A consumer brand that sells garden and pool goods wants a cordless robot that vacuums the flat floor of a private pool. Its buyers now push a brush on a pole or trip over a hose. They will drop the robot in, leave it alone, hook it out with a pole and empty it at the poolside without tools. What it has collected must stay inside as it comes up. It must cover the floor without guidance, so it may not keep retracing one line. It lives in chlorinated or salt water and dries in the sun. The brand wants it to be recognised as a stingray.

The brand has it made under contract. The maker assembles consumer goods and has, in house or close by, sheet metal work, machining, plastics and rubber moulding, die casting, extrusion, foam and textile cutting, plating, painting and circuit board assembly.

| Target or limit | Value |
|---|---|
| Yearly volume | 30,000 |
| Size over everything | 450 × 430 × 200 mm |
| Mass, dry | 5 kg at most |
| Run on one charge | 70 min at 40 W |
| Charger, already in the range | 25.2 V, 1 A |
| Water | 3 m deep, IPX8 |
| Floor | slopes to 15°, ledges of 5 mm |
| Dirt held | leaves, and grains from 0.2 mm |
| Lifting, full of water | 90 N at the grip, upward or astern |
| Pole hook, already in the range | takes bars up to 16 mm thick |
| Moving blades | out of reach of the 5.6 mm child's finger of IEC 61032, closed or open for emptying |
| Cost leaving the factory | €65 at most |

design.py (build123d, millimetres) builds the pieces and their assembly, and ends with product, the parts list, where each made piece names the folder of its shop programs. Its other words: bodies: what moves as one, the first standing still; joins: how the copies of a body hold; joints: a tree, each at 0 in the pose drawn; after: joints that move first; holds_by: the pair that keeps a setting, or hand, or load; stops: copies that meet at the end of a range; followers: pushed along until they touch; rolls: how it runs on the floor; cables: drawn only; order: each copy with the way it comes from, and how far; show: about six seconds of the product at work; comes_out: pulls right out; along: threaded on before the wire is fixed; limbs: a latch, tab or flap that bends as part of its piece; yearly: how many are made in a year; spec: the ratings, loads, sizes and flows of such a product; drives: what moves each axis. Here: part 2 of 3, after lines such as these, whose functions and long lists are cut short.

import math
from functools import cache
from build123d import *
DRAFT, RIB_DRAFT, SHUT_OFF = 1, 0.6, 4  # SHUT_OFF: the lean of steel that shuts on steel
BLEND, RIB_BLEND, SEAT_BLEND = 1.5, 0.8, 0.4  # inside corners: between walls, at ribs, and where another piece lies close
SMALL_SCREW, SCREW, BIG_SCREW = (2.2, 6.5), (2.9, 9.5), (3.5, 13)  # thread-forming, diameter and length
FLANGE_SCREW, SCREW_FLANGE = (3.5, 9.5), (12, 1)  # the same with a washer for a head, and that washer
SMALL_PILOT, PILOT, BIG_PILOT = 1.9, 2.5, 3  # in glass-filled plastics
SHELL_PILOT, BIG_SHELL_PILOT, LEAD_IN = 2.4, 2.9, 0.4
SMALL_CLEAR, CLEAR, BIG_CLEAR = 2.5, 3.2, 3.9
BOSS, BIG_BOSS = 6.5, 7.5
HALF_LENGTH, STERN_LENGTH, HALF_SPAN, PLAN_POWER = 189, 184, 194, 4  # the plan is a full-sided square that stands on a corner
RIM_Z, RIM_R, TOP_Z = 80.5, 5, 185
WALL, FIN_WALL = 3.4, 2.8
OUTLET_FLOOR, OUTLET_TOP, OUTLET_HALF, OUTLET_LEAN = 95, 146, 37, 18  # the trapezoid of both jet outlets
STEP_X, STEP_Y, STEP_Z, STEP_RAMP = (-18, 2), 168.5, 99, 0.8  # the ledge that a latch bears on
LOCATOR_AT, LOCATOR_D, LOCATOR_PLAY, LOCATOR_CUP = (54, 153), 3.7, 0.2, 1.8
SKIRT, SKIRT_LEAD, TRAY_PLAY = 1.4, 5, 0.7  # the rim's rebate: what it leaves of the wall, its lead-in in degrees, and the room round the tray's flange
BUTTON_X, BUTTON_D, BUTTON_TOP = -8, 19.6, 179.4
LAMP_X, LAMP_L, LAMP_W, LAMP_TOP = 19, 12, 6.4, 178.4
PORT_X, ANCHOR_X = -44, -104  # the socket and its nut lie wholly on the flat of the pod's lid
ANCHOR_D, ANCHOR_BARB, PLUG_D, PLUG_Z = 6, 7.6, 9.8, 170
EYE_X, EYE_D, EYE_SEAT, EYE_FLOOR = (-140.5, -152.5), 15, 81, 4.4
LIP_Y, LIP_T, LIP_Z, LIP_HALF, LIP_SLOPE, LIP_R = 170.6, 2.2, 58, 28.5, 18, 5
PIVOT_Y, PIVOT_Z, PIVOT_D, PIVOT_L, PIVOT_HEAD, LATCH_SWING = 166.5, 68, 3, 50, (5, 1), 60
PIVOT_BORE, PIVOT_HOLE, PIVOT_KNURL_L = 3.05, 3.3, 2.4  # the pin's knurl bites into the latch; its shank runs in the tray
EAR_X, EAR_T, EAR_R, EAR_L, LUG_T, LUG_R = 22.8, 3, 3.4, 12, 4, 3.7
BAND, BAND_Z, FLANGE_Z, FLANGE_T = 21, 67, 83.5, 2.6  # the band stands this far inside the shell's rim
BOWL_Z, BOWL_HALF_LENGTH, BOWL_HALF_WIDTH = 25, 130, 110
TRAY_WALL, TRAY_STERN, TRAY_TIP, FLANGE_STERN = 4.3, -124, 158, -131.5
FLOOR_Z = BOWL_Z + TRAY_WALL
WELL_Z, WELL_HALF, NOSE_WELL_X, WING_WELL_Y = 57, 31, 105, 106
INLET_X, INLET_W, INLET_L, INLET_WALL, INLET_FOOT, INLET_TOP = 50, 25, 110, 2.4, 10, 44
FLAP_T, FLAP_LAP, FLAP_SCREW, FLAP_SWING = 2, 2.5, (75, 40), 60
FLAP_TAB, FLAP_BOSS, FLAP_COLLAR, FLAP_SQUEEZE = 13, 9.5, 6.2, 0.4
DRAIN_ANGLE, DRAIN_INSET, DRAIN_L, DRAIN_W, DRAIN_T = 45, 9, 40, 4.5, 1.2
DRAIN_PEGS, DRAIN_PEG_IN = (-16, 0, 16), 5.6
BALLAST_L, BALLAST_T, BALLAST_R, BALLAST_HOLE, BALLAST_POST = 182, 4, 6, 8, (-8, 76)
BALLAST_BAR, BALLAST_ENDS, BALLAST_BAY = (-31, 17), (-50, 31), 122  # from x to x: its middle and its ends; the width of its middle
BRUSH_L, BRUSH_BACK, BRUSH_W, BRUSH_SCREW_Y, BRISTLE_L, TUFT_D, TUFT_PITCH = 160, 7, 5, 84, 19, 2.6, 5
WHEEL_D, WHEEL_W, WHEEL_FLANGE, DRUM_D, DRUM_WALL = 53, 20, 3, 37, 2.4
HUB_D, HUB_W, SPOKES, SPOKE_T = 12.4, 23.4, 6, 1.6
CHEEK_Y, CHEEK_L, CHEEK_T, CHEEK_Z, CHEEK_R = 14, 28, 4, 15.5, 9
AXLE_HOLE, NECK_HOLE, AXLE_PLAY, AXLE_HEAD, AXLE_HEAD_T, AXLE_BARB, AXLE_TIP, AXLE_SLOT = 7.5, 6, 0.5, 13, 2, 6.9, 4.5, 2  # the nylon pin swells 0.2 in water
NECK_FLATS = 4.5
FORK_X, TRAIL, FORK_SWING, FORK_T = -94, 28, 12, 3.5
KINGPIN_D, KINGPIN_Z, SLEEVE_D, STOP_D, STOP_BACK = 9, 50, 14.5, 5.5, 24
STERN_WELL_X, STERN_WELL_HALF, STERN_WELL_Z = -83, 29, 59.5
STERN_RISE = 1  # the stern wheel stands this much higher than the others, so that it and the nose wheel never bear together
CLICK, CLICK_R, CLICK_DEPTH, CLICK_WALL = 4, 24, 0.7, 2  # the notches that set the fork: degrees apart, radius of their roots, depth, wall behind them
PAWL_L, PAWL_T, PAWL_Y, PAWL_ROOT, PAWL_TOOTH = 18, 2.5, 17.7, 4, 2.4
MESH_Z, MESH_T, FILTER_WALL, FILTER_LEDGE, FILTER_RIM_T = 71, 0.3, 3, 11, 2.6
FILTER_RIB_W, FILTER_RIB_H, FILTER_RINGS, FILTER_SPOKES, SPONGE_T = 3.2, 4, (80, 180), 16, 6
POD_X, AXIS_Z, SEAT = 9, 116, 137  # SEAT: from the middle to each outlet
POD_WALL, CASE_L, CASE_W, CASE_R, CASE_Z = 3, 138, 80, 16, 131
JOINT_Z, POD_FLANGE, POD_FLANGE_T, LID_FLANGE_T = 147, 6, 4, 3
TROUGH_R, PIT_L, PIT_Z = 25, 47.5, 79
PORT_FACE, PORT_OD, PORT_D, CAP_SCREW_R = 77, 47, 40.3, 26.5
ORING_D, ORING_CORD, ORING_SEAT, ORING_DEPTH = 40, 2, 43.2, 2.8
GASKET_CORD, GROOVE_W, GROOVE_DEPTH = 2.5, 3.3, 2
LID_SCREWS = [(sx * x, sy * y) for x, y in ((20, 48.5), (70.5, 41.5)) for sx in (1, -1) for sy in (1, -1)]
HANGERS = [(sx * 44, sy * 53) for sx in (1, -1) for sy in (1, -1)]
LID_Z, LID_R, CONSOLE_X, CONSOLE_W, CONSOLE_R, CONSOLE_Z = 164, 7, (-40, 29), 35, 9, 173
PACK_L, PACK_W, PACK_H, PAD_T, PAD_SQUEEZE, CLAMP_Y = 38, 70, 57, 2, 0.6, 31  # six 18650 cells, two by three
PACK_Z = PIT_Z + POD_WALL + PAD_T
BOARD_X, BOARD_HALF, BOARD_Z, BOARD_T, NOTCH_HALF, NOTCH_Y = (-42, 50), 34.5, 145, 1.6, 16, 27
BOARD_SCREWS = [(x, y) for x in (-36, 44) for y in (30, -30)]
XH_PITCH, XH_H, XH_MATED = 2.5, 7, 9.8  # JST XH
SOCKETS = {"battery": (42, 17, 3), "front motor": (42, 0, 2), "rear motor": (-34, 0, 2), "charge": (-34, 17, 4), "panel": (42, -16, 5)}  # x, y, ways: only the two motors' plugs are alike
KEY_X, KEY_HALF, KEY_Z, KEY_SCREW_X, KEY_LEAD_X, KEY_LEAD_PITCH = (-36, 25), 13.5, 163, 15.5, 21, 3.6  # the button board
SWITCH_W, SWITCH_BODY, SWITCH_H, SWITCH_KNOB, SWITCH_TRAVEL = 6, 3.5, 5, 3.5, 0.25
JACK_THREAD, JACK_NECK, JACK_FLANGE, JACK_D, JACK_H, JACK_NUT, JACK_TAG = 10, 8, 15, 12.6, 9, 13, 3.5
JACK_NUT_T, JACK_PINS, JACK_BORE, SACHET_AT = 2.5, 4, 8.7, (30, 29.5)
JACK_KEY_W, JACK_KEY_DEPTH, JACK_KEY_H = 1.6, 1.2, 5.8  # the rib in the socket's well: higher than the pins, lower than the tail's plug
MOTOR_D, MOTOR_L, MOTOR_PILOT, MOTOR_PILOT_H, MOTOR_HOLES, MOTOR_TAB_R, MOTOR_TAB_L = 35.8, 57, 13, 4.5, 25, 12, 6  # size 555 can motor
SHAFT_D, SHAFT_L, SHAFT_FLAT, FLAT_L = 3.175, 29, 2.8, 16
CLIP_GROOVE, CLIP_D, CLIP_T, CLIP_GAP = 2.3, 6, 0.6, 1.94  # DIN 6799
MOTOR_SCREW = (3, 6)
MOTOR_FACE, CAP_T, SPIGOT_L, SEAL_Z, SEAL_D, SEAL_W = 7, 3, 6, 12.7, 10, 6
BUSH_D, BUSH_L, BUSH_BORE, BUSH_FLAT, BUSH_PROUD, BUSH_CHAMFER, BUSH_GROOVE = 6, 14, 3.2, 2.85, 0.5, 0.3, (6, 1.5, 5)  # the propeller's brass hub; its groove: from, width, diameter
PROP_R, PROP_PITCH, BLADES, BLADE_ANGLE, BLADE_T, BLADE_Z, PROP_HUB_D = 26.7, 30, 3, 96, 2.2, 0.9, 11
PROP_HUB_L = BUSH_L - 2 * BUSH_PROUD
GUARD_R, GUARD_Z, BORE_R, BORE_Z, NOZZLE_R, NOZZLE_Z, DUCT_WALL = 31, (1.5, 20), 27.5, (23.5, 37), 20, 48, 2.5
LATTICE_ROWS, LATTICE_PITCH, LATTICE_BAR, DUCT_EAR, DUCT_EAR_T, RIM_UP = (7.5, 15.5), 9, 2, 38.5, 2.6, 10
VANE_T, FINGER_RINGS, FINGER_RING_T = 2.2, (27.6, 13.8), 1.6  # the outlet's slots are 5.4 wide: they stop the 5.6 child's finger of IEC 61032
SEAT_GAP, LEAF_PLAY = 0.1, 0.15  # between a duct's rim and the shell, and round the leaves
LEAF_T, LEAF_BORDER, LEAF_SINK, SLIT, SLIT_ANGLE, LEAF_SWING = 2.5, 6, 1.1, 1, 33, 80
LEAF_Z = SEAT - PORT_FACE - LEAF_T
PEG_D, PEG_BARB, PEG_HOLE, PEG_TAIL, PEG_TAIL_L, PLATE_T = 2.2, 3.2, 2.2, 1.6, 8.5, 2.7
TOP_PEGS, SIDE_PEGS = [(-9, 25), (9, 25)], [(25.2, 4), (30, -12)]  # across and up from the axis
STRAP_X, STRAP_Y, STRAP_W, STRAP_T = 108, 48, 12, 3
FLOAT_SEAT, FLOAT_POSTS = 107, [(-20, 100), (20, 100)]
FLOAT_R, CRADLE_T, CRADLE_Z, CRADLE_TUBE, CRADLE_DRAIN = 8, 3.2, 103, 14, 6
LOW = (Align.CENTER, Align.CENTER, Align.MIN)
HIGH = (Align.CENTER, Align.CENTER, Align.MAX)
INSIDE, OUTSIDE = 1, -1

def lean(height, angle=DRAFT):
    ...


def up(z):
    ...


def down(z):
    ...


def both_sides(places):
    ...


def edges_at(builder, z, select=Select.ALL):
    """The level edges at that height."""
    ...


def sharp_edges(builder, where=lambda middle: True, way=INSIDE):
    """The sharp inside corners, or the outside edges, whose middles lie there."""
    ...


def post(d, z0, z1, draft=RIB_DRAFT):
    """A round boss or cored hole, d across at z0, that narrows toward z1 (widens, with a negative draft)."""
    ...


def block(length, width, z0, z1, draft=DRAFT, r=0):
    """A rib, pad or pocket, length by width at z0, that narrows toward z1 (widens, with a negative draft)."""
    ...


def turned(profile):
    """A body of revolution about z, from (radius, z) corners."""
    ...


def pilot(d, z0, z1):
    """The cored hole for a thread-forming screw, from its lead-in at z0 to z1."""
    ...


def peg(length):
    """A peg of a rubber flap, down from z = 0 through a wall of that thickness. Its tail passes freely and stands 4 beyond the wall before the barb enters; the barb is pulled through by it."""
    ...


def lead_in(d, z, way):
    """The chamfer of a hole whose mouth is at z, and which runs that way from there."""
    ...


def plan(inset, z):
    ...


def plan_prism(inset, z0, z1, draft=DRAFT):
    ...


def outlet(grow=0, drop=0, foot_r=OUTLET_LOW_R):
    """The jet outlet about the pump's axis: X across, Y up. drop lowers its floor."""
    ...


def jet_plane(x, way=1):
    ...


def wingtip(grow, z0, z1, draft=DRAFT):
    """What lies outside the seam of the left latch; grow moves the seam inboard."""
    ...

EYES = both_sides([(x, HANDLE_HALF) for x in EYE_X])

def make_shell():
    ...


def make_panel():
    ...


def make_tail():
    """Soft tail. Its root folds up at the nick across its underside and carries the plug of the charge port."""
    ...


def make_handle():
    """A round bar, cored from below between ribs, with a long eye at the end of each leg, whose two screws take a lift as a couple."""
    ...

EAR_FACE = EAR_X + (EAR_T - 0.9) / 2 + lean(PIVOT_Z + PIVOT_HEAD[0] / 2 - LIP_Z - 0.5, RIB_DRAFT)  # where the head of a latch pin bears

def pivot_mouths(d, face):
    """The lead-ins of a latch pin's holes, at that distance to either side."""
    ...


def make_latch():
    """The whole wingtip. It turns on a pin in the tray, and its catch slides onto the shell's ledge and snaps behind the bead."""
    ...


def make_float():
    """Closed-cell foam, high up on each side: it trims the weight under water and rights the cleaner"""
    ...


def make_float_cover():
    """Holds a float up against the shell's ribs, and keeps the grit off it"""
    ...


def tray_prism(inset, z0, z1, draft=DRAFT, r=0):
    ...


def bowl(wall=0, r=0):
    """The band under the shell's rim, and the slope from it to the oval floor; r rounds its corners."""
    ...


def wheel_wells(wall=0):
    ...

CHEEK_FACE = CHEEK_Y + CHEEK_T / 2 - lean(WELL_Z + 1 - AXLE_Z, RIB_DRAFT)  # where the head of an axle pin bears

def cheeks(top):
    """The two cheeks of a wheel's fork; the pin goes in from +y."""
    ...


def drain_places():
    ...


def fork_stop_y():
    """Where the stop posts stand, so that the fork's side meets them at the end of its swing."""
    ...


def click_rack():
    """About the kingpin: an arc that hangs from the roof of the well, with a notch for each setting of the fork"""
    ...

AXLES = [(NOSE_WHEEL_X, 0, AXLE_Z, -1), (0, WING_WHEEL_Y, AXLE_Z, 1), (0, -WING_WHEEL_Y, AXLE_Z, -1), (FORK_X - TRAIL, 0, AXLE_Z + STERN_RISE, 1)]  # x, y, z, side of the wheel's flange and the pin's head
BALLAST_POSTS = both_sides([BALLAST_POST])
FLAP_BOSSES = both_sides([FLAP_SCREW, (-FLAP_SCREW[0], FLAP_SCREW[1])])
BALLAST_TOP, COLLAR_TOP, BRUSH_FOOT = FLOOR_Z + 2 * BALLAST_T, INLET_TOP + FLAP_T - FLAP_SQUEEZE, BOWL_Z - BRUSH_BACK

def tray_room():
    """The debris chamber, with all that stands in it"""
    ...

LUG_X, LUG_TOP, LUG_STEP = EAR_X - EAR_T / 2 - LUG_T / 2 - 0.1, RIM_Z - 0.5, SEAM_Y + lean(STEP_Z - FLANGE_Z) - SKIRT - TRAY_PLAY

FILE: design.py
def latch_lug():
    """Carries the latch's pin; its underside stops the lip when the latch is open"""
    swing, gap = math.radians(LATCH_SWING), LIP_Y - PIVOT_Y - lean(PIVOT_Z - LIP_Z, RIB_DRAFT)
    stop = lambda along: (PIVOT_Y + gap * math.cos(swing) - along * math.sin(swing), PIVOT_Z - gap * math.sin(swing) - along * math.cos(swing))
    with BuildPart() as lug:
        with BuildSketch(Plane.YZ) as side:
            Polygon((TRAY_TIP - 2, FLANGE_Z), (TRAY_TIP - 2, WELL_Z + 1), stop(PIVOT_Z - LIP_Z + 0.5), stop(1.5), (PIVOT_Y + 1.5, PIVOT_Z - 2), (PIVOT_Y + LUG_R - 0.1, PIVOT_Z), (PIVOT_Y + LUG_R + 0.1, LUG_TOP),
                    (LUG_STEP, LUG_TOP), (LUG_STEP - 0.1, FLANGE_Z), align=None)
            with Locations((PIVOT_Y, PIVOT_Z)):
                Circle(LUG_R - 0.1)
        extrude(amount=LUG_T, both=True)
        with Locations((0, PIVOT_Y + LUG_R - 20)):  # its corners clear the blends of the latch's ears
            add(block(LUG_T, 40, FLANGE_Z, LIP_Z - 6, RIB_DRAFT, r=RIB_BLEND + 0.2), mode=Mode.INTERSECT)
    return lug.part


def locator_slot(grow, z0, z1, draft):
    """It locates a pin of the shell fore and aft, and leaves it room across, for the two mouldings' shrinkage."""
    width = LOCATOR_D + 2 * (LOCATOR_PLAY + grow)
    return block(width, LOCATOR_D + 2 * (TRAY_PLAY + grow), z0, z1, draft, width / 2 - 0.3)


def make_tray():
    with BuildPart() as tray:
        add(bowl())
        add(wheel_wells(), mode=Mode.SUBTRACT)
        with BuildPart():  # flange in the rebate of the shell's rim
            add(plan_prism(SKIRT + TRAY_PLAY, FLANGE_Z, FLANGE_Z - FLANGE_T))
            split(bisect_by=Plane.YZ.offset(FLANGE_STERN))
            with PolarLocations(0, 2):
                add(wingtip(SKIRT + TRAY_PLAY - 2 * lean(STEP_Z - FLANGE_Z), RIM_Z - 1, FLANGE_Z + 1, -DRAFT), mode=Mode.SUBTRACT)
            with Locations(*both_sides([LOCATOR_AT])):  # blind slots for the shell's pins
                add(locator_slot(LOCATOR_CUP, FLANGE_Z - 1, FLANGE_Z - FLANGE_T - LOCATOR_CUP, DRAFT))
                add(locator_slot(0, FLANGE_Z - FLANGE_T, FLANGE_Z + 0.1, -SKIRT_LEAD), mode=Mode.SUBTRACT)
            with Locations(*drain_places()):
                add(block(DRAIN_W, DRAIN_L, RIM_Z, FLANGE_Z + 1, r=2), mode=Mode.SUBTRACT)
                with Locations(*[(-DRAIN_PEG_IN, y) for y in DRAIN_PEGS]):
                    add([post(PEG_HOLE, RIM_Z, FLANGE_Z + 1, 0), lead_in(PEG_HOLE, FLANGE_Z - FLANGE_T, 1)], mode=Mode.SUBTRACT)
        fillet(edges_at(tray, FLANGE_Z - FLANGE_T, Select.NEW), BLEND)
        with Locations(*[Location((x, y), 90 - 90 * side) for x, y, _, side in AXLES[:3]]):
            add(cheeks(WELL_Z + 1))
        fillet(sharp_edges(tray, lambda p: abs(p.Z - WELL_Z) < 0.01), BLEND)
        with PolarLocations(0, 2):
            with Locations((LUG_X, 0), (-LUG_X, 0)):
                add(latch_lug())
            with Locations((0, PIVOT_Y, PIVOT_Z)):
                Cylinder(PIVOT_HOLE / 2, PIVOT_L, rotation=(0, 90, 0), mode=Mode.SUBTRACT)
            add(pivot_mouths(PIVOT_HOLE, LUG_X + LUG_T / 2 - lean(FLANGE_Z - PIVOT_Z, RIB_DRAFT)), mode=Mode.SUBTRACT)
        with Locations((FORK_X, 0)):  # kingpin, notches and stops of the stern fork
            add(click_rack())
            add(post(KINGPIN_D, STERN_WELL_Z + 0.5, KINGPIN_Z))
            add(pilot(BIG_PILOT, KINGPIN_Z, STERN_WELL_Z + 1.5), mode=Mode.SUBTRACT)
            with Locations(*both_sides([(-STOP_BACK, fork_stop_y())])):
                add(post(STOP_D, STERN_WELL_Z + 0.5, STERN_WELL_Z - FORK_T - 1))
        with Locations((INLET_X, 0), (-INLET_X, 0)):  # suction snouts
            add(block(INLET_W + 2 * INLET_WALL + 0.6, INLET_L + 2 * INLET_WALL + 0.6, BOWL_Z + 1, INLET_FOOT, r=4 + INLET_WALL))
        add(block(BRUSH_W + 2 * INLET_WALL, BRUSH_L + 2 * INLET_WALL, BOWL_Z + 1, BRUSH_FOOT + 0.2, RIB_DRAFT, r=2))  # holder of the brush
        with Locations(*both_sides([(0, BRUSH_SCREW_Y)])):
            add(post(BIG_BOSS, BOWL_Z + 1, BRUSH_FOOT + 0.2))
            add(pilot(BIG_PILOT, BRUSH_FOOT + 0.2, BRUSH_FOOT + FLANGE_SCREW[1] + 0.7), mode=Mode.SUBTRACT)
        fillet(sharp_edges(tray, lambda p: abs(p.Z - BOWL_Z) < 0.01), BLEND)
        add(block(BRUSH_W + 0.4, BRUSH_L + 0.5, BRUSH_FOOT, BOWL_Z, RIB_DRAFT), mode=Mode.SUBTRACT)
        add(tray_room(), mode=Mode.SUBTRACT)
        fillet(edges_at(tray, FLANGE_Z, Select.LAST), RIB_BLEND)  # leads the filter in, and clears the blend under its rim
        with Locations((INLET_X, 0), (-INLET_X, 0)):
            add(block(INLET_W + 0.6, INLET_L + 0.6, INLET_FOOT, INLET_TOP + 1, RIB_DRAFT, r=4), mode=Mode.SUBTRACT)
        with Locations(*FLAP_BOSSES):
            add(pilot(BIG_PILOT, COLLAR_TOP, BOWL_Z + 2), mode=Mode.SUBTRACT)
        with Locations(*BALLAST_POSTS):
            add(pilot(BIG_PILOT, BALLAST_TOP - 0.2, BOWL_Z + 2), mode=Mode.SUBTRACT)
    return tray.part


def make_wheel():
    """About z, flange up: a spoked drum and the thin flange that runs on the floor."""
    side, r = WHEEL_W / 2, DRUM_D / 2
    back = side - WHEEL_FLANGE
    with BuildPart() as wheel:
        with Locations((0, 0, back)):
            Cylinder(WHEEL_D / 2, WHEEL_FLANGE, align=LOW)
        fillet(wheel.edges().filter_by(GeomType.CIRCLE), WHEEL_FLANGE / 2 - 0.3)
        add(post(DRUM_D, back, -side))
        for way in (1, -1):
            add(post(DRUM_D - 2 * DRUM_WALL - 0.4, way * side, way * DRUM_WALL / 2, 1.5), mode=Mode.SUBTRACT)
            add(post(HUB_D, 0, way * HUB_W / 2))
        fillet(sharp_edges(wheel), DRUM_WALL / 2)
        for way in (1, -1):
            with PolarLocations((r + HUB_D / 2) / 2 - 1, SPOKES):
                add(block(r - HUB_D / 2, SPOKE_T, 0, way * (side - 3)))
            add(post(AXLE_HOLE, 0, way * HUB_W / 2, -RIB_DRAFT), mode=Mode.SUBTRACT)
    return wheel.part


def make_axle_pin():
    """Along z from under its head; the split tip snaps out behind the far cheek."""
    grip, r, neck = 2 * CHEEK_FACE + 0.2, (AXLE_HOLE - AXLE_PLAY) / 2, (NECK_HOLE - AXLE_PLAY) / 2
    shoulder = grip - CHEEK_T - 0.3
    with BuildPart() as pin:
        add(turned([(0, -AXLE_HEAD_T - 0.2), (AXLE_HEAD / 2, -AXLE_HEAD_T), (AXLE_HEAD / 2, -0.1), (r, 0), (r, shoulder - 0.7), (neck, shoulder), (neck, grip), (AXLE_BARB / 2, grip + 0.05),
                    (AXLE_BARB / 2, grip + 1), (neck - 0.7, grip + AXLE_TIP), (0, grip + AXLE_TIP + 0.1)]))
        fillet(pin.edges().filter_by(GeomType.CIRCLE).sort_by(Axis.Z)[0], 0.8)
        with BuildSketch(Plane.XZ):
            with Locations((0, grip + 2)):
                SlotOverall(24, AXLE_SLOT, rotation=90)
            with Locations((0, 10)):  # core
                SlotOverall(19, AXLE_SLOT, rotation=90)
        extrude(amount=AXLE_HOLE, both=True, mode=Mode.SUBTRACT)
        with Locations(*[(0, side * ((NECK_FLATS - AXLE_PLAY) / 2 + 2), shoulder) for side in (1, -1)]):  # flats key it, and let the barbs close
            Box(AXLE_HEAD, 4, CHEEK_T + AXLE_TIP + 1, align=LOW, mode=Mode.SUBTRACT)
    return pin.part


def make_stern_fork():
    """About its kingpin. It is turned by hand, and the tooth of its sprung pawl keeps it in one of the tray's notches"""
    top, half = STERN_WELL_Z - 0.2, CHEEK_Y + CHEEK_T / 2
    with BuildPart() as fork:
        with BuildSketch(down(top)) as bridge:
            rear, front = -TRAIL - CHEEK_L / 2, -TRAIL + CHEEK_L / 2
            Polygon((rear, -half), (front, -half), (SLEEVE_D / 2 + 1, -SLEEVE_D / 2), (SLEEVE_D / 2 + 1, SLEEVE_D / 2), (front, half), (rear, half), align=None)
            fillet(bridge.vertices().group_by(Axis.X)[-1], 4)
        extrude(amount=FORK_T, taper=RIB_DRAFT)
        with BuildSketch(down(top)) as pawl:
            root, back, tooth, tip = -PAWL_L - PAWL_ROOT, PAWL_Y + PAWL_T, PAWL_TOOTH / 2, CLICK_R - 0.02
            Polygon(*[(x, -y) for x, y in ((root, half - 1), (root, back), (-tooth, back), (-tooth, tip - tooth), (0, tip), (tooth, tip - tooth), (tooth, PAWL_Y), (-PAWL_L, PAWL_Y), (-PAWL_L, half - 1))], align=None)
            fillet([v for v in pawl.vertices() if abs(v.X + PAWL_L) < 0.01 and abs(abs(v.Y) - PAWL_Y) < 0.01], 1)
        extrude(amount=FORK_T, taper=RIB_DRAFT)
        with Locations((-TRAIL, 0, STERN_RISE)):
            add(cheeks(top - STERN_RISE))
        add(post(SLEEVE_D, top, KINGPIN_Z + 0.2))
        add(post(KINGPIN_D + 0.3, top, KINGPIN_Z), mode=Mode.SUBTRACT)
    return fork.part


def make_inlet_flap():
    """Lies on its inlet; suction lifts the free edge, toward -x"""
    root = FLAP_SCREW[0] - INLET_X
    with BuildPart() as flap:
        with BuildSketch() as outline:
            RectangleRounded(INLET_W + 2 * FLAP_LAP, INLET_L + 2 * FLAP_LAP, 4 + FLAP_LAP)
            with Locations(*both_sides([(root - 6, FLAP_SCREW[1])])):
                SlotCenterToCenter(12, FLAP_TAB)
            fillet([v for v in outline.vertices() if abs(v.X - INLET_W / 2 - FLAP_LAP) < 0.01 and abs(abs(v.Y) - FLAP_SCREW[1]) < FLAP_TAB / 2 + 0.5], 2)
            with Locations(*both_sides([(root, FLAP_SCREW[1])])):
                Circle(FLAP_COLLAR / 2 + 0.1, mode=Mode.SUBTRACT)
        extrude(amount=FLAP_T)
    return flap.part


def make_drain_flap():
    """Hangs under a drain slot: suction shuts it, the water inside opens it"""
    inner, outer = -DRAIN_PEG_IN - 2, DRAIN_W / 2 + 1.5
    with BuildPart() as flap:
        with BuildSketch():
            with Locations(((inner + outer) / 2, 0)):
                RectangleRounded(outer - inner, DRAIN_L + 4, 2)
        extrude(amount=-DRAIN_T)
        with Locations(*[Location((-DRAIN_PEG_IN, y), (180, 0, 0)) for y in DRAIN_PEGS]):
            add(peg(FLANGE_T))
    return flap.part


def ballast_outline():
    (bar_aft, bar_fore), (end_aft, end_fore), bay, end = BALLAST_BAR, BALLAST_ENDS, BALLAST_BAY / 2, BALLAST_L / 2
    side = [(bar_fore, bay), (end_fore, bay), (end_fore, end), (end_aft, end), (end_aft, bay), (bar_aft, bay)]
    return [*side, *[(x, -y) for x, y in side[::-1]]]


def make_ballast():
    """It lies aft of the middle, so that under water the cleaner balances on its wing wheels, and leaves a trough behind the front inlet. It fits one way only"""
    with BuildPart() as plate:
        with BuildSketch() as outline:
            Polygon(*ballast_outline(), align=None)
            fillet(outline.vertices(), BALLAST_R)
            with Locations(*BALLAST_POSTS):
                Circle(BALLAST_HOLE / 2, mode=Mode.SUBTRACT)
        extrude(amount=BALLAST_T)
    return plate.part


FILTER_IN = TRAY_WALL + 0.3  # from the outside of the tray's band to the outside of the filter's wall


@cache
def filter_hollow(past=0):
    return tray_prism(FILTER_IN + FILTER_WALL, FLANGE_Z + FILTER_RIM_T + past, MESH_Z + MESH_T + FILTER_WALL, r=FILTER_WALL)


def make_filter_frame():
    """Its rim lies on the tray; the mesh is its floor"""
    floor = MESH_Z + MESH_T
    with BuildPart() as ribs:
        for ring in FILTER_RINGS[::-1]:
            add(post(ring + FILTER_RIB_W, floor, floor + FILTER_RIB_H, 2))
            add(post(ring - FILTER_RIB_W, floor, floor + FILTER_RIB_H, -2), mode=Mode.SUBTRACT)
        with PolarLocations((FILTER_RINGS[0] + HALF_LENGTH) / 2, FILTER_SPOKES):
            add(block(HALF_LENGTH, FILTER_RIB_W, floor, floor + FILTER_RIB_H, 2))
        add(tray_prism(FILTER_IN + FILTER_WALL / 2, FLANGE_Z, MESH_Z), mode=Mode.INTERSECT)
    with BuildPart() as frame:
        add(tray_prism(FILTER_IN, FLANGE_Z, floor, r=2 * FILTER_WALL))
        add(tray_prism(0.3, FLANGE_Z, FLANGE_Z + FILTER_RIM_T))
        fillet(sharp_edges(frame), RIB_BLEND)
        add(filter_hollow(), mode=Mode.SUBTRACT)
        fillet(sharp_edges(frame), BLEND)
        add(tray_prism(FILTER_IN + FILTER_LEDGE, floor + FILTER_WALL + 1, MESH_Z), mode=Mode.SUBTRACT)
        add(ribs.part)
    return frame.part


def filter_outline(inset):
    with BuildSketch() as outline:
        add(plan(BAND + inset, 0))
        with Locations((TRAY_STERN + inset + HALF_LENGTH, 0)):
            Rectangle(2 * HALF_LENGTH, 2 * (TRAY_TIP - inset), mode=Mode.INTERSECT)
    return outline.sketch


def make_mesh():
    """Woven nylon with openings of 0.18, drawn as a plain sheet"""
    with BuildPart() as mesh:
        extrude(filter_outline(FILTER_IN + 1.5), MESH_T, dir=(0, 0, 1))
    return mesh.part


def make_sponge():
    """Lies on the frame's ribs; the pod presses on its middle and keeps it down against the flow"""
    with BuildPart() as sponge:
        extrude(filter_outline(FILTER_IN + FILTER_WALL + 0.5), SPONGE_T, dir=(0, 0, 1))
    return sponge.part


# ---------------------------------------------------------------- pod and drives

def case(inset, z0, z1, draft=DRAFT):
    return block(CASE_L - 2 * inset, CASE_W - 2 * inset, z0, z1, draft, CASE_R - inset)

def pod_hull(wall=0):
    """A flat case, the trough for the motors under it, and the pit for the battery."""
    r, top = TROUGH_R - wall, JOINT_Z
    half, z = r * math.cos(math.radians(DRAFT)), AXIS_Z - r * math.sin(math.radians(DRAFT))
    with BuildPart() as hull:
        with BuildSketch(Plane.YZ):
            with BuildLine():
                ThreePointArc((-half, z), (0, AXIS_Z - r), (half, z))
                Polyline((half, z), (half + lean(top - z), top), (-half - lean(top - z), top), (-half, z))
            make_face()
        extrude(amount=CASE_L, both=True)
        add(block(2 * CASE_L, 2 * CASE_W, top, CASE_Z + wall, 0))
        add(block(PIT_L - 2 * wall, 2 * CASE_W, top, PIT_Z + wall))
        fillet(sharp_edges(hull, lambda p: abs(p.Y) < CASE_W - 1), BLEND + wall)
        add(case(wall, top, PIT_Z - 1), mode=Mode.INTERSECT)
        fillet(sharp_edges(hull, lambda p: p.Z < top - 1, OUTSIDE), BLEND + POD_WALL - wall)
    return hull.part


def pod_flange(z):
    """From the joint to z, with a lobe for each of the lid's screws."""
    with BuildPart() as flange:
        add(case(-POD_FLANGE, JOINT_Z, z))
        with Locations(*LID_SCREWS):
            add(post(BOSS + 2, JOINT_Z, z, DRAFT))
    return flange.part


def gasket_line(grow=0):
    out = (POD_FLANGE - POD_WALL) / 2 + grow
    return CASE_L + 2 * out, CASE_W + 2 * out, CASE_R + out


CAP_SCREWS = [(CAP_SCREW_R * math.cos(math.radians(a)), CAP_SCREW_R * math.sin(math.radians(a))) for a in (45, 135, 225, 315)]
PORT_ROOT = CASE_L / 2 - POD_WALL + 0.5


def port_bore():
    """A motor's way in, with the O-ring's seat at its mouth."""
    seat, bore, depth = ORING_SEAT / 2, PORT_D / 2, PORT_FACE - PORT_ROOT + 3
    return turned([(0, 0), (seat + 0.4, 0), (seat, -0.6), (seat, -ORING_DEPTH), (bore, -ORING_DEPTH), (bore - 0.12, -depth), (0, -depth)])


def port_collar():
    """The ring round a motor's way in, with the bosses for its cap's screws."""
    with BuildPart() as collar:
        add(post(PORT_OD, PORT_ROOT - PORT_FACE, 0))
        with Locations(*CAP_SCREWS):
            add(post(BOSS + 0.4, PORT_ROOT - PORT_FACE, 0))
        fillet(sharp_edges(collar), BLEND)
    return collar.part


def make_pod_body():
    under = JOINT_Z - POD_FLANGE_T
    with BuildPart() as pod:
        add(pod_hull())
        add(pod_flange(under))
        for out, z in ((POD_FLANGE - 0.3, under), (-1, under - 0.3)):  # the flange's underside slopes, for the slides of the ports
            with BuildSketch(up(z)):
                RectangleRounded(CASE_L + 2 * out, CASE_W + 2 * out, CASE_R + out)
        loft(ruled=True)
        fillet(sharp_edges(pod, lambda p: under - 1 < p.Z < under), BLEND)
        with Locations(*[(x, y - math.copysign(4, y)) for x, y in HANGERS]):
            add(block(BIG_BOSS + 3.5, BIG_BOSS + 11.5, JOINT_Z, under, r=4))
        with Locations(*LID_SCREWS):
            add(post(BOSS, under, under - 6))
        with Locations(jet_plane(PORT_FACE), jet_plane(-PORT_FACE, -1)):
            add(port_collar())
        with BuildPart(mode=Mode.SUBTRACT):
            add(pod_hull(POD_WALL))
            with Locations(*BOARD_SCREWS):
                add(post(BOSS, CASE_Z, BOARD_Z), mode=Mode.SUBTRACT)
            with BuildPart(mode=Mode.SUBTRACT):  # cradles under the motors
                with Locations((PORT_FACE / 2, 0), (-PORT_FACE / 2, 0)):
                    add(block(2, 2 * TROUGH_R, AXIS_Z - TROUGH_R, AXIS_Z - 8, RIB_DRAFT))
                with Locations((0, 0, AXIS_Z)):
                    Cylinder(MOTOR_D / 2 + 0.3, CASE_L, rotation=(0, 90, 0), mode=Mode.SUBTRACT)
        with Locations(jet_plane(PORT_FACE), jet_plane(-PORT_FACE, -1)):
            add(port_bore(), mode=Mode.SUBTRACT)
            with Locations(*CAP_SCREWS):
                add(pilot(PILOT, 0, -8), mode=Mode.SUBTRACT)
        with BuildSketch(down(JOINT_Z)):  # groove for the gasket
            RectangleRounded(*gasket_line(GROOVE_W / 2))
            RectangleRounded(*gasket_line(-GROOVE_W / 2), mode=Mode.SUBTRACT)
        extrude(amount=GROOVE_DEPTH, mode=Mode.SUBTRACT)
        fillet(edges_at(pod, JOINT_Z - GROOVE_DEPTH), SEAT_BLEND)
        with Locations(*LID_SCREWS):
            add(pilot(PILOT, JOINT_Z, JOINT_Z - 8.2), mode=Mode.SUBTRACT)
        with Locations(*BOARD_SCREWS):
            add(pilot(PILOT, BOARD_Z, CASE_Z + POD_WALL), mode=Mode.SUBTRACT)
        with Locations(*HANGERS):
            add(post(BIG_CLEAR + 0.2, under - 1, JOINT_Z, DRAFT), mode=Mode.SUBTRACT)
    return pod.part


KEY_SCREWS = [(BUTTON_X - POD_X + side * KEY_SCREW_X, 0) for side in (1, -1)]


def lid_hull(wall=0):
    with BuildPart() as hull:
        add(case(wall, JOINT_Z, LID_Z - wall, 2))
        fillet(hull.edges().group_by(Axis.Z)[-1], LID_R - wall)
        with Locations((sum(CONSOLE_X) / 2, 0)):
            add(block(CONSOLE_X[1] - CONSOLE_X[0] - 2 * wall + 1, CONSOLE_W - 2 * wall + 1, LID_Z - POD_WALL - 1, CONSOLE_Z - wall, r=CONSOLE_R - wall))
        fillet(hull.edges().group_by(Axis.Z)[-1], POD_WALL + 0.5 - wall)
    return hull.part


def make_pod_lid():
    ceiling = CONSOLE_Z - POD_WALL
    with BuildPart() as lid:
        add(lid_hull())
        add(pod_flange(JOINT_Z + LID_FLANGE_T))
        add(lid_hull(POD_WALL), mode=Mode.SUBTRACT)
        with Locations(*both_sides([(0, CLAMP_Y)])):  # these press the battery into its pit
            add(block(2 * NOTCH_HALF - 4, 1.6, PACK_Z + PACK_H + PAD_T - PAD_SQUEEZE, LID_Z - 1.5, -RIB_DRAFT))
        with Locations(*KEY_SCREWS):
            add(post(5.2, KEY_Z + BOARD_T, ceiling + 0.5, -RIB_DRAFT))
            add(pilot(SMALL_PILOT, KEY_Z + BOARD_T, ceiling + 1), mode=Mode.SUBTRACT)
        with BuildSketch(up(JOINT_Z)):
            with Locations((BUTTON_X - POD_X, 0)):
                Circle(BUTTON_D / 2)
            with Locations((LAMP_X - POD_X, 0)):
                SlotOverall(LAMP_L + 0.2, LAMP_W + 0.2)
            with Locations((PORT_X - POD_X, 0)):
                Circle(JACK_THREAD / 2 + 0.15)
            with Locations(*LID_SCREWS):
                Circle(CLEAR / 2)
        extrude(amount=CONSOLE_Z - JOINT_Z, mode=Mode.SUBTRACT)
    return lid.part


def make_pod_gasket():
    with BuildPart() as gasket:
        with BuildSketch(mode=Mode.PRIVATE) as line:
            RectangleRounded(*gasket_line())
        path = line.wires()[0]
        with BuildSketch(Plane(path @ 0, x_dir=(0, 0, 1), z_dir=path % 0)):
            Circle(GASKET_CORD / 2)
        sweep(path=path)
    return gasket.part


def make_end_cap():
    """About z, outward from the port's face: carries the motor inside, the shaft seal and the duct outside."""
    spigot, cup, plate, tip = ORING_D / 2, MOTOR_D / 2 + 0.2, MOTOR_FACE + CAP_T, SEAL_Z + SEAL_W
    nest, step = MOTOR_PILOT / 2 + 0.05, MOTOR_FACE + MOTOR_PILOT_H + 0.1
    with BuildPart() as cap:
        add(turned([(cup + 0.15, -SPIGOT_L), (spigot - 0.5, -SPIGOT_L), (spigot - 0.05, -SPIGOT_L + 1), (spigot, -ORING_DEPTH), (spigot, 0), (GUARD_R + DUCT_WALL, 0), (GUARD_R + DUCT_WALL, GUARD_Z[0]),
                    (GUARD_R - 0.15, GUARD_Z[0]), (GUARD_R - 0.15, CAP_T - 0.5), (GUARD_R - 0.65, CAP_T), (cup + CAP_T, CAP_T), (cup + CAP_T - 0.2, plate - 1), (cup + CAP_T - 1.2, plate),
                    (nest + 2.6, plate), (nest + 1.6, tip), (SEAL_D / 2 + 0.4, tip), (SEAL_D / 2 - 0.05, tip - 1), (SEAL_D / 2 - 0.05, SEAL_Z), (SHAFT_D / 2 + 0.6, SEAL_Z),
                    (SHAFT_D / 2 + 0.6, step), (nest, step), (nest + 0.05, MOTOR_FACE + LEAD_IN), (nest + 0.05 + LEAD_IN, MOTOR_FACE), (cup, MOTOR_FACE)]))
        with BuildSketch():
            with Locations((DUCT_EAR - 3.5, 0), (3.5 - DUCT_EAR, 0)):
                SlotCenterToCenter(7, BOSS + 2)
            Circle(GUARD_R, mode=Mode.SUBTRACT)
        extrude(amount=GUARD_Z[0])
        with Locations((DUCT_EAR, 0), (-DUCT_EAR, 0)):
            add(post(BOSS, 0, -7))
            add(pilot(PILOT, GUARD_Z[0], -7), mode=Mode.SUBTRACT)
        with Locations(*CAP_SCREWS):
            add(post(CLEAR, 0, CAP_T, 0), mode=Mode.SUBTRACT)
        with Locations((MOTOR_HOLES / 2, 0), (-MOTOR_HOLES / 2, 0)):
            add(post(CLEAR, MOTOR_FACE, plate, 0), mode=Mode.SUBTRACT)
    return cap.part


def blade_cut(share, r0, r1, z0, z1):
    """A radial section at that share of the blade's angle; heights are from the blade's middle."""
    angle = BLADE_ANGLE * share
    middle = BLADE_Z + BLADE_T / 2 + PROP_PITCH * angle / 360
    corners = [(r0, middle + z0), (r1, middle + z0), (r1, middle + z1), (r0, middle + z1)]
    return Face(Wire.make_polygon([(r * math.cos(math.radians(angle)), r * math.sin(math.radians(angle)), z) for r, z in corners]))


def hub_outside():
    r, (start, width, groove_d) = BUSH_D / 2, BUSH_GROOVE
    return turned([(0, 0), (r, 0), (r, start), (groove_d / 2, start), (groove_d / 2, start + width), (r, start + width), (r, BUSH_L - BUSH_CHAMFER), (r - BUSH_CHAMFER, BUSH_L), (0, BUSH_L)])


def make_propeller_hub():
    """Knurled and grooved for the plastic; the shaft's flat drives it, the flat's end takes the thrust, and a clip keeps it on."""
    with BuildPart() as hub:
        add(hub_outside())
        with BuildSketch():
            Circle(BUSH_BORE / 2)
            with Locations((BUSH_FLAT, 0)):
                Rectangle(BUSH_BORE, BUSH_BORE, mode=Mode.SUBTRACT)
        extrude(amount=BUSH_L, mode=Mode.SUBTRACT)
    return hub.part


def make_propeller():
    """Right-handed blades on a boss that is moulded round the brass hub."""
    r, waist = PROP_HUB_D / 2, BLADE_Z + BLADE_T / 2 + PROP_PITCH * BLADE_ANGLE / 720
    with BuildPart() as blade:
        loft([blade_cut(k / 12, r - 1, PROP_R * (1 - 0.3 * abs(k / 6 - 1) ** 4), -BLADE_T / 2, BLADE_T / 2) for k in range(13)])
    with BuildPart() as propeller:
        add(turned([(0, 0), (r - 0.15, 0), (r, waist), (r - 0.15, PROP_HUB_L), (0, PROP_HUB_L)]))
        with PolarLocations(0, BLADES):
            add(blade.part)
        with Locations((0, 0, -BUSH_PROUD)):
            add(hub_outside(), mode=Mode.SUBTRACT)
    return propeller.part


def lattice():
    """The windows of the guard; they are drawn along Y, and leave a bar on each side."""
    far, high = GUARD_R + DUCT_WALL + 2, LATTICE_ROWS[1] - LATTICE_ROWS[0] - LATTICE_BAR
    with BuildPart() as windows:
        with BuildSketch(Plane.XZ.offset(-far)):
            for z in LATTICE_ROWS:
                with Locations((0, z)):
                    with GridLocations(LATTICE_PITCH, 0, 5, 1):
                        RectangleRounded(LATTICE_PITCH - LATTICE_BAR + 0.2, high + 0.2, 1)
                    with GridLocations(5 * LATTICE_PITCH + LATTICE_BAR + 16, 0, 2, 1):
                        RectangleRounded(16, high + 0.2, 1)
        extrude(amount=far - LATTICE_BAR / 2 - 0.3, taper=RIB_DRAFT)
        mirror(about=Plane.XZ)
    return windows.part


def duct_body(profile, hollow=False):
    """The duct's outside or its bore, with the steps rounded so that the wall stays even."""
    tight, wide = DUCT_WALL / 2, 1.5 * DUCT_WALL
    with BuildPart() as body:
        add(turned([(0, profile[0][1]), *profile, (0, profile[-1][1])]))
        for way, r in zip((INSIDE, OUTSIDE), (wide, tight) if hollow else (tight, wide)):
            fillet(sharp_edges(body, lambda p: GUARD_Z[1] - 1 < p.Z < NOZZLE_Z + 1, way), r)
    return body.part


def duct_bore():
    return duct_body([(GUARD_R + 0.1, GUARD_Z[0]), (GUARD_R - 0.1, GUARD_Z[1]), (BORE_R + 0.1, BORE_Z[0]), (BORE_R - 0.05, BORE_Z[1]), (NOZZLE_R + 0.1, NOZZLE_Z), (NOZZLE_R, LEAF_Z)], hollow=True)


def behind_plate():
    """All that lies behind the outlet plate, whose back has draft up and down from the axis."""
    far, back = 2 * OUTLET_HALF, LEAF_Z - PLATE_T
    with BuildPart() as behind:
        with BuildSketch(Plane.YZ):
            Polygon((-far, 0), (far, 0), (far, back + lean(far, RIB_DRAFT)), (0, back), (-far, back + lean(far, RIB_DRAFT)), align=None)
        extrude(amount=far, both=True)
    return behind.part


def leaf_pegs():
    return [*TOP_PEGS, *SIDE_PEGS, *[(-x, y) for x, y in SIDE_PEGS]]


def make_duct():
    """About z, outward from the port's face, Y up: lattice guard, propeller bore, nozzle and the plate that the leaves shut on."""
    with BuildPart() as plate:
        with BuildSketch(up(LEAF_Z - 3)):
            add(outlet(DUCT_WALL))
            split(bisect_by=Plane.XZ.offset(-RIM_UP))  # the hump leaves no room for a rim at the top
        extrude(amount=3 + LEAF_T + 1, taper=DRAFT)
        seat = SEAT - PORT_FACE + lean(OUTLET_TOP + WALL - AXIS_Z, RIB_DRAFT)
        split(bisect_by=Plane((0, 0, seat - SEAT_GAP), z_dir=(0, lean(1, RIB_DRAFT), 1)), keep=Keep.BOTTOM)  # the rim slopes as its seat does, and closes on it as the pod goes home
        with BuildSketch(up(LEAF_Z - 3)):
            add(outlet(-0.1))
        extrude(amount=3)
        with BuildPart(mode=Mode.SUBTRACT) as pocket:  # for the leaves
            with BuildSketch(up(LEAF_Z)):
                add(outlet(SEAT_BLEND))
            extrude(amount=LEAF_T + 1)
            fillet(edges_at(pocket, LEAF_Z), SEAT_BLEND)
        add(behind_plate(), mode=Mode.SUBTRACT)
    outer = [(GUARD_R + DUCT_WALL, GUARD_Z[0]), (GUARD_R + DUCT_WALL, GUARD_Z[1] + 1), (BORE_R + DUCT_WALL, BORE_Z[0] + 1), (BORE_R + DUCT_WALL, BORE_Z[1] + 0.8), (NOZZLE_R + DUCT_WALL, NOZZLE_Z + 0.8), (NOZZLE_R + DUCT_WALL, LEAF_Z - 1)]
    with BuildPart() as duct:
        add(duct_body(outer))
        add(plate.part)
        fillet(sharp_edges(duct, lambda p: p.Z < LEAF_Z - 1), DUCT_WALL / 2)
        add(lattice(), mode=Mode.SUBTRACT)
        with BuildSketch(up(GUARD_Z[0])):
            with Locations((DUCT_EAR - 4, 0), (4 - DUCT_EAR, 0)):
                SlotCenterToCenter(8, 6.2)
        extrude(amount=DUCT_EAR_T)
        add(duct_bore(), mode=Mode.SUBTRACT)
        for ring in FINGER_RINGS:
            with Locations(Rot(0, 0, -90)):  # each ring starts from the bottom vane
                add(post(ring + FINGER_RING_T, LEAF_Z, NOZZLE_Z, DRAFT))
                add(post(ring - FINGER_RING_T, LEAF_Z, NOZZLE_Z, -DRAFT), mode=Mode.SUBTRACT)
        with Locations(*[Rot(0, 0, angle) * Pos(NOZZLE_R / 2, 0) for angle in (-90, SLIT_ANGLE, 180 - SLIT_ANGLE)]):  # vanes: they stop the swirl and bear the leaves
            add(block(NOZZLE_R + 1.6, VANE_T, LEAF_Z, NOZZLE_Z))
        with Locations((DUCT_EAR, 0), (-DUCT_EAR, 0)):
            add(post(CLEAR, GUARD_Z[0], GUARD_Z[0] + 3, 0), mode=Mode.SUBTRACT)
        with Locations(*leaf_pegs()):
            add([post(PEG_HOLE, LEAF_Z - 3, LEAF_Z, 0), lead_in(PEG_HOLE, LEAF_Z, -1)], mode=Mode.SUBTRACT)
    return duct.part


def leaf(first, last, pegs, turn):
    """The leaf between two slits, face up, turned so that it folds about a line along an axis."""
    ray = lambda angle: (80 * math.cos(math.radians(angle)), 80 * math.sin(math.radians(angle)))
    with BuildPart() as rubber:
        with BuildSketch():
            add(outlet(-LEAF_PLAY))
        extrude(amount=LEAF_T)
        with BuildSketch(down(LEAF_T)):
            add(mirror(outlet(-LEAF_BORDER + 1), Plane.XZ, mode=Mode.PRIVATE))
        extrude(amount=LEAF_SINK, taper=55, mode=Mode.SUBTRACT)
        with BuildSketch():
            Polygon((0, 0), ray(first), ray((first + last) / 2), ray(last), align=None)
            offset(amount=-SLIT / 2, kind=Kind.INTERSECTION)
        extrude(amount=LEAF_T, mode=Mode.INTERSECT)
        for x, y in pegs:
            with Locations((x, y)):
                add(peg(PLATE_T - lean(y, RIB_DRAFT)))
    with BuildPart() as laid:
        add(rubber.part, rotation=(0, 0, turn))
    return laid.part


def make_top_leaf():
    return leaf(SLIT_ANGLE, 180 - SLIT_ANGLE, TOP_PEGS, 0)


def make_left_leaf():
    return leaf(-90, SLIT_ANGLE, SIDE_PEGS, -OUTLET_LEAN)


def make_right_leaf():
    with BuildPart() as right:
        add(mirror(make_left_leaf(), Plane.YZ, mode=Mode.PRIVATE))
    return right.part


def make_strap():
    """Half ring under a duct, with the duct's axis at the origin."""
    r = BORE_R + DUCT_WALL
    with BuildPart() as strap:
        with BuildSketch(Plane.YZ):
            Circle(r + STRAP_T - 0.6)
            Rectangle(2 * STRAP_Y + 10, 2 * STRAP_T)
            Circle(r, mode=Mode.SUBTRACT)
        extrude(amount=STRAP_W, both=True)
        add(block(STRAP_W, 2 * STRAP_Y + 9, 0, -r - STRAP_T, DRAFT, r=3), mode=Mode.INTERSECT)
        with Locations(*both_sides([(0, STRAP_Y)])):
            add(post(CLEAR, 0, -STRAP_T, 0), mode=Mode.SUBTRACT)
    return strap.part


def make_battery_pad():
    with BuildPart() as pad:
        with BuildSketch():
            RectangleRounded(PACK_L - 2, PACK_W - 2, 3)
        extrude(amount=PAD_T)
    return pad.part


def ways(name):
    """Where the pins of one of the main board's sockets stand."""
    x, y, count = SOCKETS[name]
    return [(x, y + XH_PITCH * (k - (count - 1) / 2)) for k in range(count)]


def board_outline():
    (x0, x1), h, n = BOARD_X, BOARD_HALF, NOTCH_HALF
    side = [(x1, h), (n, h), (n, NOTCH_Y), (-n, NOTCH_Y), (-n, h), (x0, h)]
    return [*side, *[(x, -y) for x, y in side[::-1]]]


def make_main_board():
    with BuildPart() as board:
        with BuildSketch() as outline:
            Polygon(*board_outline(), align=None)
            fillet(outline.vertices(), 2)
            with Locations(*BOARD_SCREWS):
                Circle(CLEAR / 2, mode=Mode.SUBTRACT)
            with Locations(*[pin for name in SOCKETS for pin in ways(name)]):
                Circle(0.5, mode=Mode.SUBTRACT)
        extrude(amount=BOARD_T)
    return board.part


KEY_LEADS = [(KEY_LEAD_X, KEY_LEAD_PITCH * (k - 2)) for k in range(5)]


def make_button_board():
    with BuildPart() as board:
        with BuildSketch():
            with Locations((sum(KEY_X) / 2, 0)):
                RectangleRounded(KEY_X[1] - KEY_X[0], 2 * KEY_HALF, 2)
            with Locations(*KEY_SCREWS):
                Circle(SMALL_CLEAR / 2, mode=Mode.SUBTRACT)
            with Locations(*KEY_LEADS):
                Circle(0.3, mode=Mode.SUBTRACT)
        extrude(amount=BOARD_T)
    return board.part


# ---------------------------------------------------------------- bought parts

def make_screw(d, length, pointed=True):
    """Pan head with a cross recess; the shank points to -z."""
    head, high = 0.95 * d, 0.83 * d
    tip = [(d / 2, 0.8 * d - length), (0.1 * d, -length)] if pointed else [(d / 2, 0.4 - length), (d / 2 - 0.4, -length)]
    with BuildPart() as screw:
        add(turned([(0, high), (0.65 * head, high), (head, 0.55 * high), (head, 0), (d / 2, 0), *tip, (0, -length)]))
        with BuildSketch(down(high)):
            Rectangle(d, 0.26 * d)
            Rectangle(0.26 * d, d)
        extrude(amount=0.55 * high, mode=Mode.SUBTRACT)
    return screw.part


def make_flange_screw():
    """The underside of its flange lies on z = 0."""
    (d, length), (flange_d, flange_t) = FLANGE_SCREW, SCREW_FLANGE
    with BuildPart() as screw:
        Cylinder(flange_d / 2, flange_t, align=LOW)
        with Locations((0, 0, flange_t)):
            add(make_screw(d, length + flange_t))
    return screw.part


def make_latch_pin():
    """Its head bears on z = 0, and its pointed end leads. The knurl under the head is 3.3 over its teeth, which cut into the near ear only; it is drawn as a plain band"""
    r, band, (head_d, head_t) = PIVOT_D / 2, PIVOT_BORE / 2 + 0.04, PIVOT_HEAD
    with BuildPart() as pin:
        add(turned([(0, -PIVOT_L), (r - 0.7, -PIVOT_L), (r, 1.5 - PIVOT_L), (r, -PIVOT_KNURL_L - 0.2), (band, -PIVOT_KNURL_L), (band, 0), (head_d / 2, 0), (head_d / 2, head_t), (0, head_t)]))
    return pin.part


def make_shaft_clip():
    """Open toward -y."""
    with BuildPart() as clip:
        with BuildSketch():
            Circle(CLIP_D / 2)
            Circle(CLIP_GROOVE / 2, mode=Mode.SUBTRACT)
            Polygon((CLIP_GAP / 2, 0), (-CLIP_GAP / 2, 0), (-CLIP_GAP / 2, -1), (-CLIP_GAP, -CLIP_D), (CLIP_GAP, -CLIP_D), (CLIP_GAP / 2, -1), align=None, mode=Mode.SUBTRACT)
        extrude(amount=CLIP_T)
    return clip.part


def make_o_ring():
    with BuildPart() as ring:
        Torus((ORING_D + ORING_CORD) / 2, ORING_CORD / 2)
    return ring.part


def make_motor():
    """Front face on z = 0."""
    with BuildPart() as motor:
        Cylinder(MOTOR_D / 2, MOTOR_L - 7, align=HIGH)
        fillet(motor.edges().group_by(Axis.Z)[-1], 0.9)
        Cylinder(MOTOR_D / 2 - 0.5, MOTOR_L, align=HIGH)
        Cylinder(MOTOR_PILOT / 2, MOTOR_PILOT_H, align=LOW)
        with Locations((0, 0, -MOTOR_L)):
            Cylinder(MOTOR_PILOT / 2, MOTOR_TAB_L / 2, align=HIGH)
            with Locations((MOTOR_TAB_R, 0), (-MOTOR_TAB_R, 0)):
                Box(0.5, 3.6, MOTOR_TAB_L, align=HIGH)
        with Locations((0, 0, MOTOR_PILOT_H)):
            Cylinder(SHAFT_D / 2 + 0.02, MOTOR_L + MOTOR_PILOT_H, align=HIGH, mode=Mode.SUBTRACT)
        with Locations((MOTOR_HOLES / 2, 0), (-MOTOR_HOLES / 2, 0)):
            Cylinder(MOTOR_SCREW[0] / 2, 4.5, align=HIGH, mode=Mode.SUBTRACT)
        with Locations(*both_sides([(0, MOTOR_D / 2)])):
            with Locations((0, 0, -16)):
                Box(12, 4, 10, mode=Mode.SUBTRACT)
    return motor.part


def make_motor_shaft():
    with BuildPart() as shaft:
        with Locations((0, 0, SHAFT_L)):
            Cylinder(SHAFT_D / 2, SHAFT_L + MOTOR_L - 0.1, align=HIGH)
            chamfer(shaft.edges().group_by(Axis.Z)[-1], 0.3)
            with Locations((SHAFT_FLAT, 0)):
                Box(SHAFT_D, SHAFT_D, FLAT_L, align=HIGH, mode=Mode.SUBTRACT)
        with BuildSketch(up(SHAFT_L - FLAT_L + BUSH_L + 0.05)):
            Circle(SHAFT_D)
            Circle(CLIP_GROOVE / 2, mode=Mode.SUBTRACT)
        extrude(amount=CLIP_T + 0.05, mode=Mode.SUBTRACT)
    return shaft.part


def make_shaft_seal():
    """Two lips face the water, at +z, with grease between them; the outer one keeps the silt from the inner."""
    r, out = SHAFT_D / 2, SEAL_D / 2
    lips = [corner for z in (SEAL_W - 1.2, SEAL_W / 2 - 0.8) for corner in ((r + 0.7, z + 0.8), (r - 0.1, z), (r + 0.8, z - 1.3))]
    with BuildPart() as seal:
        add(turned([(r + 0.9, 0), (out - 0.3, 0), (out, 0.4), (out, SEAL_W), (out - 1, SEAL_W), (out - 1, 1.2), (r + 1.5, 1.2), (r + 1.5, SEAL_W - 0.4), *lips]))
    return seal.part


def make_battery():
    with BuildPart() as pack:
        with BuildSketch(Plane.XZ):
            RectangleRounded(PACK_L, PACK_H, 9, align=(Align.CENTER, Align.MIN))
        extrude(amount=PACK_W / 2, both=True)
    return pack.part


def make_xh_socket(count):
    with BuildPart() as socket:
        Box(5.75, XH_PITCH * count + 2.4, XH_H, align=LOW)
        with Locations((0, 0, 2)):
            Box(4.2, XH_PITCH * count + 0.9, XH_H, align=LOW, mode=Mode.SUBTRACT)
            with Locations((2.5, 0)):  # key
                Box(2, 1.6, XH_H, align=LOW, mode=Mode.SUBTRACT)
        with Locations((0, 0, -3.1)):
            with GridLocations(0, XH_PITCH, 1, count):
                Cylinder(0.45, XH_H + 2.1, align=LOW)
    return socket.part


def make_xh_plug(count):
    with BuildPart() as plug:
        with Locations((0, 0, 2)):
            Box(4.1, XH_PITCH * count + 0.8, XH_MATED - 2, align=LOW)
            with Locations((2.3, 0)):
                Box(1, 1.4, XH_H - 2, align=LOW)
            with GridLocations(0, XH_PITCH, 1, count):
                Cylinder(0.44, XH_H - 2.5, align=LOW, mode=Mode.SUBTRACT)
    return plug.part


def make_switch_body():
    with BuildPart() as body:
        Box(SWITCH_W, SWITCH_W, SWITCH_BODY, align=LOW)
        with GridLocations(0, 4.5, 1, 2):
            Box(SWITCH_W + 3, 0.7, 0.3, align=LOW)
        with Locations((0, 0, SWITCH_BODY - 0.8 - SWITCH_TRAVEL)):
            Cylinder(SWITCH_KNOB / 2 + 0.1, SWITCH_H, align=LOW, mode=Mode.SUBTRACT)
    return body.part


def make_switch_knob():
    with BuildPart() as knob:
        with Locations((0, 0, SWITCH_BODY - 0.8)):
            Cylinder(SWITCH_KNOB / 2, SWITCH_H - SWITCH_BODY + 0.8, align=LOW)
    return knob.part


def make_charge_socket():
    """Its gasketed flange lies on z = 0; two pins stand in the well that the tail's plug shuts. A key lets the charger's plug in one way only."""
    with BuildPart() as socket:
        add(turned([(0, -JACK_NECK), (JACK_THREAD / 2, -JACK_NECK), (JACK_THREAD / 2, 0), (JACK_FLANGE / 2, 0), (JACK_FLANGE / 2, 2), (JACK_D / 2, 2), (JACK_D / 2, JACK_H),
                    (PLUG_D / 2 + 0.2, JACK_H), (JACK_BORE / 2, JACK_H - 0.8), (JACK_BORE / 2, 2), (0, 2)]))
        with GridLocations(0, JACK_PINS, 1, 2):
            Cylinder(0.8, PLUG_Z - LID_Z - 0.5, align=LOW)
            Cylinder(0.8, JACK_NECK + JACK_TAG, align=HIGH)
        with Locations((JACK_BORE / 2, 0, 0)):
            Box(2 * JACK_KEY_DEPTH, JACK_KEY_W, JACK_KEY_H, align=LOW)
    return socket.part


def make_socket_nut():
    with BuildPart() as nut:
        with BuildSketch():
            RegularPolygon(JACK_NUT / 2, 6, major_radius=False, rotation=30)
            Circle(JACK_THREAD / 2, mode=Mode.SUBTRACT)
        extrude(amount=JACK_NUT_T)
    return nut.part


def make_desiccant():
    with BuildPart() as sachet:
        Box(18, 11, 6, align=LOW)
        fillet(sachet.edges(), 2)
    return sachet.part


def make_brush():
    """A row of soft nylon tufts in a plastic back, whose top lies on z = 0. They are 1 longer than the way to the floor, and are drawn as it bends them."""
    trail = math.sqrt(1.5 * BRUSH_FOOT * (BRISTLE_L - BRUSH_FOOT))
    with BuildPart() as tuft:
        for share in (0, 0.5, 1):
            with BuildSketch(Plane((-trail * share ** 2, 0, -BRUSH_BACK - share * BRUSH_FOOT))):
                Circle((TUFT_D + share) / 2)
        loft()
    with BuildPart() as brush:
        Box(BRUSH_W, BRUSH_L, BRUSH_BACK, align=HIGH)
        with GridLocations(0, TUFT_PITCH, 1, BRUSH_L // TUFT_PITCH - 2):
            add(tuft.part)
    return brush.part


# ---------------------------------------------------------------- assembly

OVER = Rot(180, 0, 0)  # a screw that goes in from below
POD = Pos(POD_X, 0)
WAYS = (1, -1)  # nose, stern
JETS = [jet_plane(POD_X + way * PORT_FACE, way).location for way in WAYS]
HALVES = [Rot(0, 0, 0), Rot(0, 0, 180)]
BOARD_TOP, KEY_TOP = BOARD_Z + BOARD_T, KEY_Z + BOARD_T


def on_board(*names):
    return [POD * Pos(*SOCKETS[name][:2], BOARD_TOP) for name in names]


if __name__ == "__main__":
    screw, big_screw, small_screw, motor_screw = make_screw(*SCREW), make_screw(*BIG_SCREW), make_screw(*SMALL_SCREW), make_screw(*MOTOR_SCREW, pointed=False)
    flange_screw, latch, latch_pin, wheel, axle_pin = make_flange_screw(), make_latch(), make_latch_pin(), make_wheel(), make_axle_pin()
    foam, float_cover, propeller_hub, shaft_clip = make_float(), make_float_cover(), make_propeller_hub(), make_shaft_clip()
    inlet_flap, drain_flap, ballast, pad, strap = make_inlet_flap(), make_drain_flap(), make_ballast(), make_battery_pad(), make_strap()
    end_cap, o_ring, shaft_seal, motor, motor_shaft = make_end_cap(), make_o_ring(), make_shaft_seal(), make_motor(), make_motor_shaft()
    propeller, duct, top_leaf, left_leaf, right_leaf = make_propeller(), make_duct(), make_top_leaf(), make_left_leaf(), make_right_leaf()
    two_way_socket, two_way_plug = make_xh_socket(2), make_xh_plug(2)
    assembly = Compound(children=[
        Location() * make_tray(),  # Tray-1
        *[Pos(x, y, z) * Rot(-90 * side, 0, 0) * wheel for x, y, z, side in AXLES],  # Wheel
        *[Pos(x, y + side * CHEEK_FACE, z) * Rot(90 * side, 0, 0) * axle_pin for x, y, z, side in AXLES],  # Axle pin
        Pos(FORK_X, 0) * make_stern_fork(),  # Stern fork-1
        Pos(FORK_X, 0, KINGPIN_Z) * OVER * flange_screw,  # Kingpin screw-1
        *[half * Pos(INLET_X, 0, INLET_TOP) * inlet_flap for half in HALVES],  # Inlet flap
        *[Pos(x, y, COLLAR_TOP) * flange_screw for x, y in FLAP_BOSSES],  # Flap screw

        *[place * Pos(0, 0, FLANGE_Z - FLANGE_T) * drain_flap for place in drain_places()],  # Drain flap
        *[Pos(0, 0, FLOOR_Z + k * BALLAST_T) * ballast for k in range(2)],  # Ballast plate
        *[Pos(x, y, BALLAST_TOP) * flange_screw for x, y in BALLAST_POSTS],  # Ballast screw
        Pos(0, 0, BOWL_Z) * make_brush(),  # Brush-1
        *[half * Pos(0, BRUSH_SCREW_Y, BRUSH_FOOT) * OVER * flange_screw for half in HALVES],  # Brush screw
        Location() * make_filter_frame(),  # Filter frame-1
        Pos(0, 0, MESH_Z) * make_mesh(),  # Mesh-1
        Pos(0, 0, MESH_Z + MESH_T + FILTER_RIB_H) * make_sponge(),  # Sponge-1
        *[half * latch for half in HALVES],  # Latch
        *[half * Pos(EAR_FACE, PIVOT_Y, PIVOT_Z) * Rot(0, 90, 0) * latch_pin for half in HALVES],  # Latch pin
        Location() * make_shell(),  # Shell-1
        Location() * make_panel(),  # Panel-1
        Location() * make_tail(),  # Tail-1
        Location() * make_handle(),  # Handle-1
        *[Pos(x, y, EYE_SEAT - EYE_FLOOR) * OVER * big_screw for x, y in EYES],  # Handle screw
        *[half * foam for half in HALVES],  # Float
        *[half * float_cover for half in HALVES],  # Float cover
        *[Pos(x, y, FLOAT_SEAT - CRADLE_T) * OVER * screw for x, y in both_sides(FLOAT_POSTS)],  # Float screw
        POD * make_pod_body(),  # Pod body-1
        *[POD * Pos(x, y, JOINT_Z - POD_FLANGE_T) * OVER * big_screw for x, y in HANGERS],  # Hanger screw
        POD * Pos(0, 0, JOINT_Z - GROOVE_DEPTH / 2) * make_pod_gasket(),  # Pod gasket-1
        POD * make_pod_lid(),  # Pod lid-1
        *[POD * Pos(x, y, JOINT_Z + LID_FLANGE_T) * screw for x, y in LID_SCREWS],  # Lid screw
        POD * Pos(0, 0, PACK_Z) * make_battery(),  # Battery-1
        *[POD * Pos(0, 0, z) * pad for z in (PACK_Z - PAD_T, PACK_Z + PACK_H)],  # Battery pad
        POD * Pos(*SACHET_AT, CASE_Z + POD_WALL) * make_desiccant(),  # Desiccant-1
        POD * Pos(0, 0, BOARD_Z) * make_main_board(),  # Main board-1
        *[POD * Pos(x, y, BOARD_TOP) * screw for x, y in BOARD_SCREWS],  # Board screw
        *[place * two_way_socket for place in on_board("front motor", "rear motor")],  # Two-way socket
        *[place * two_way_plug for place in on_board("front motor", "rear motor")],  # Two-way plug
        on_board("battery")[0] * make_xh_socket(3),  # Battery socket-1
        on_board("battery")[0] * make_xh_plug(3),  # Battery plug-1
        on_board("charge")[0] * make_xh_socket(4),  # Four-way socket-1
        on_board("charge")[0] * make_xh_plug(4),  # Four-way plug-1
        on_board("panel")[0] * make_xh_socket(5),  # Panel socket-1
        on_board("panel")[0] * make_xh_plug(5),  # Panel plug-1
        POD * Pos(0, 0, KEY_Z) * make_button_board(),  # Button board-1
        *[POD * Pos(x, y, KEY_Z) * OVER * small_screw for x, y in KEY_SCREWS],  # Button board screw
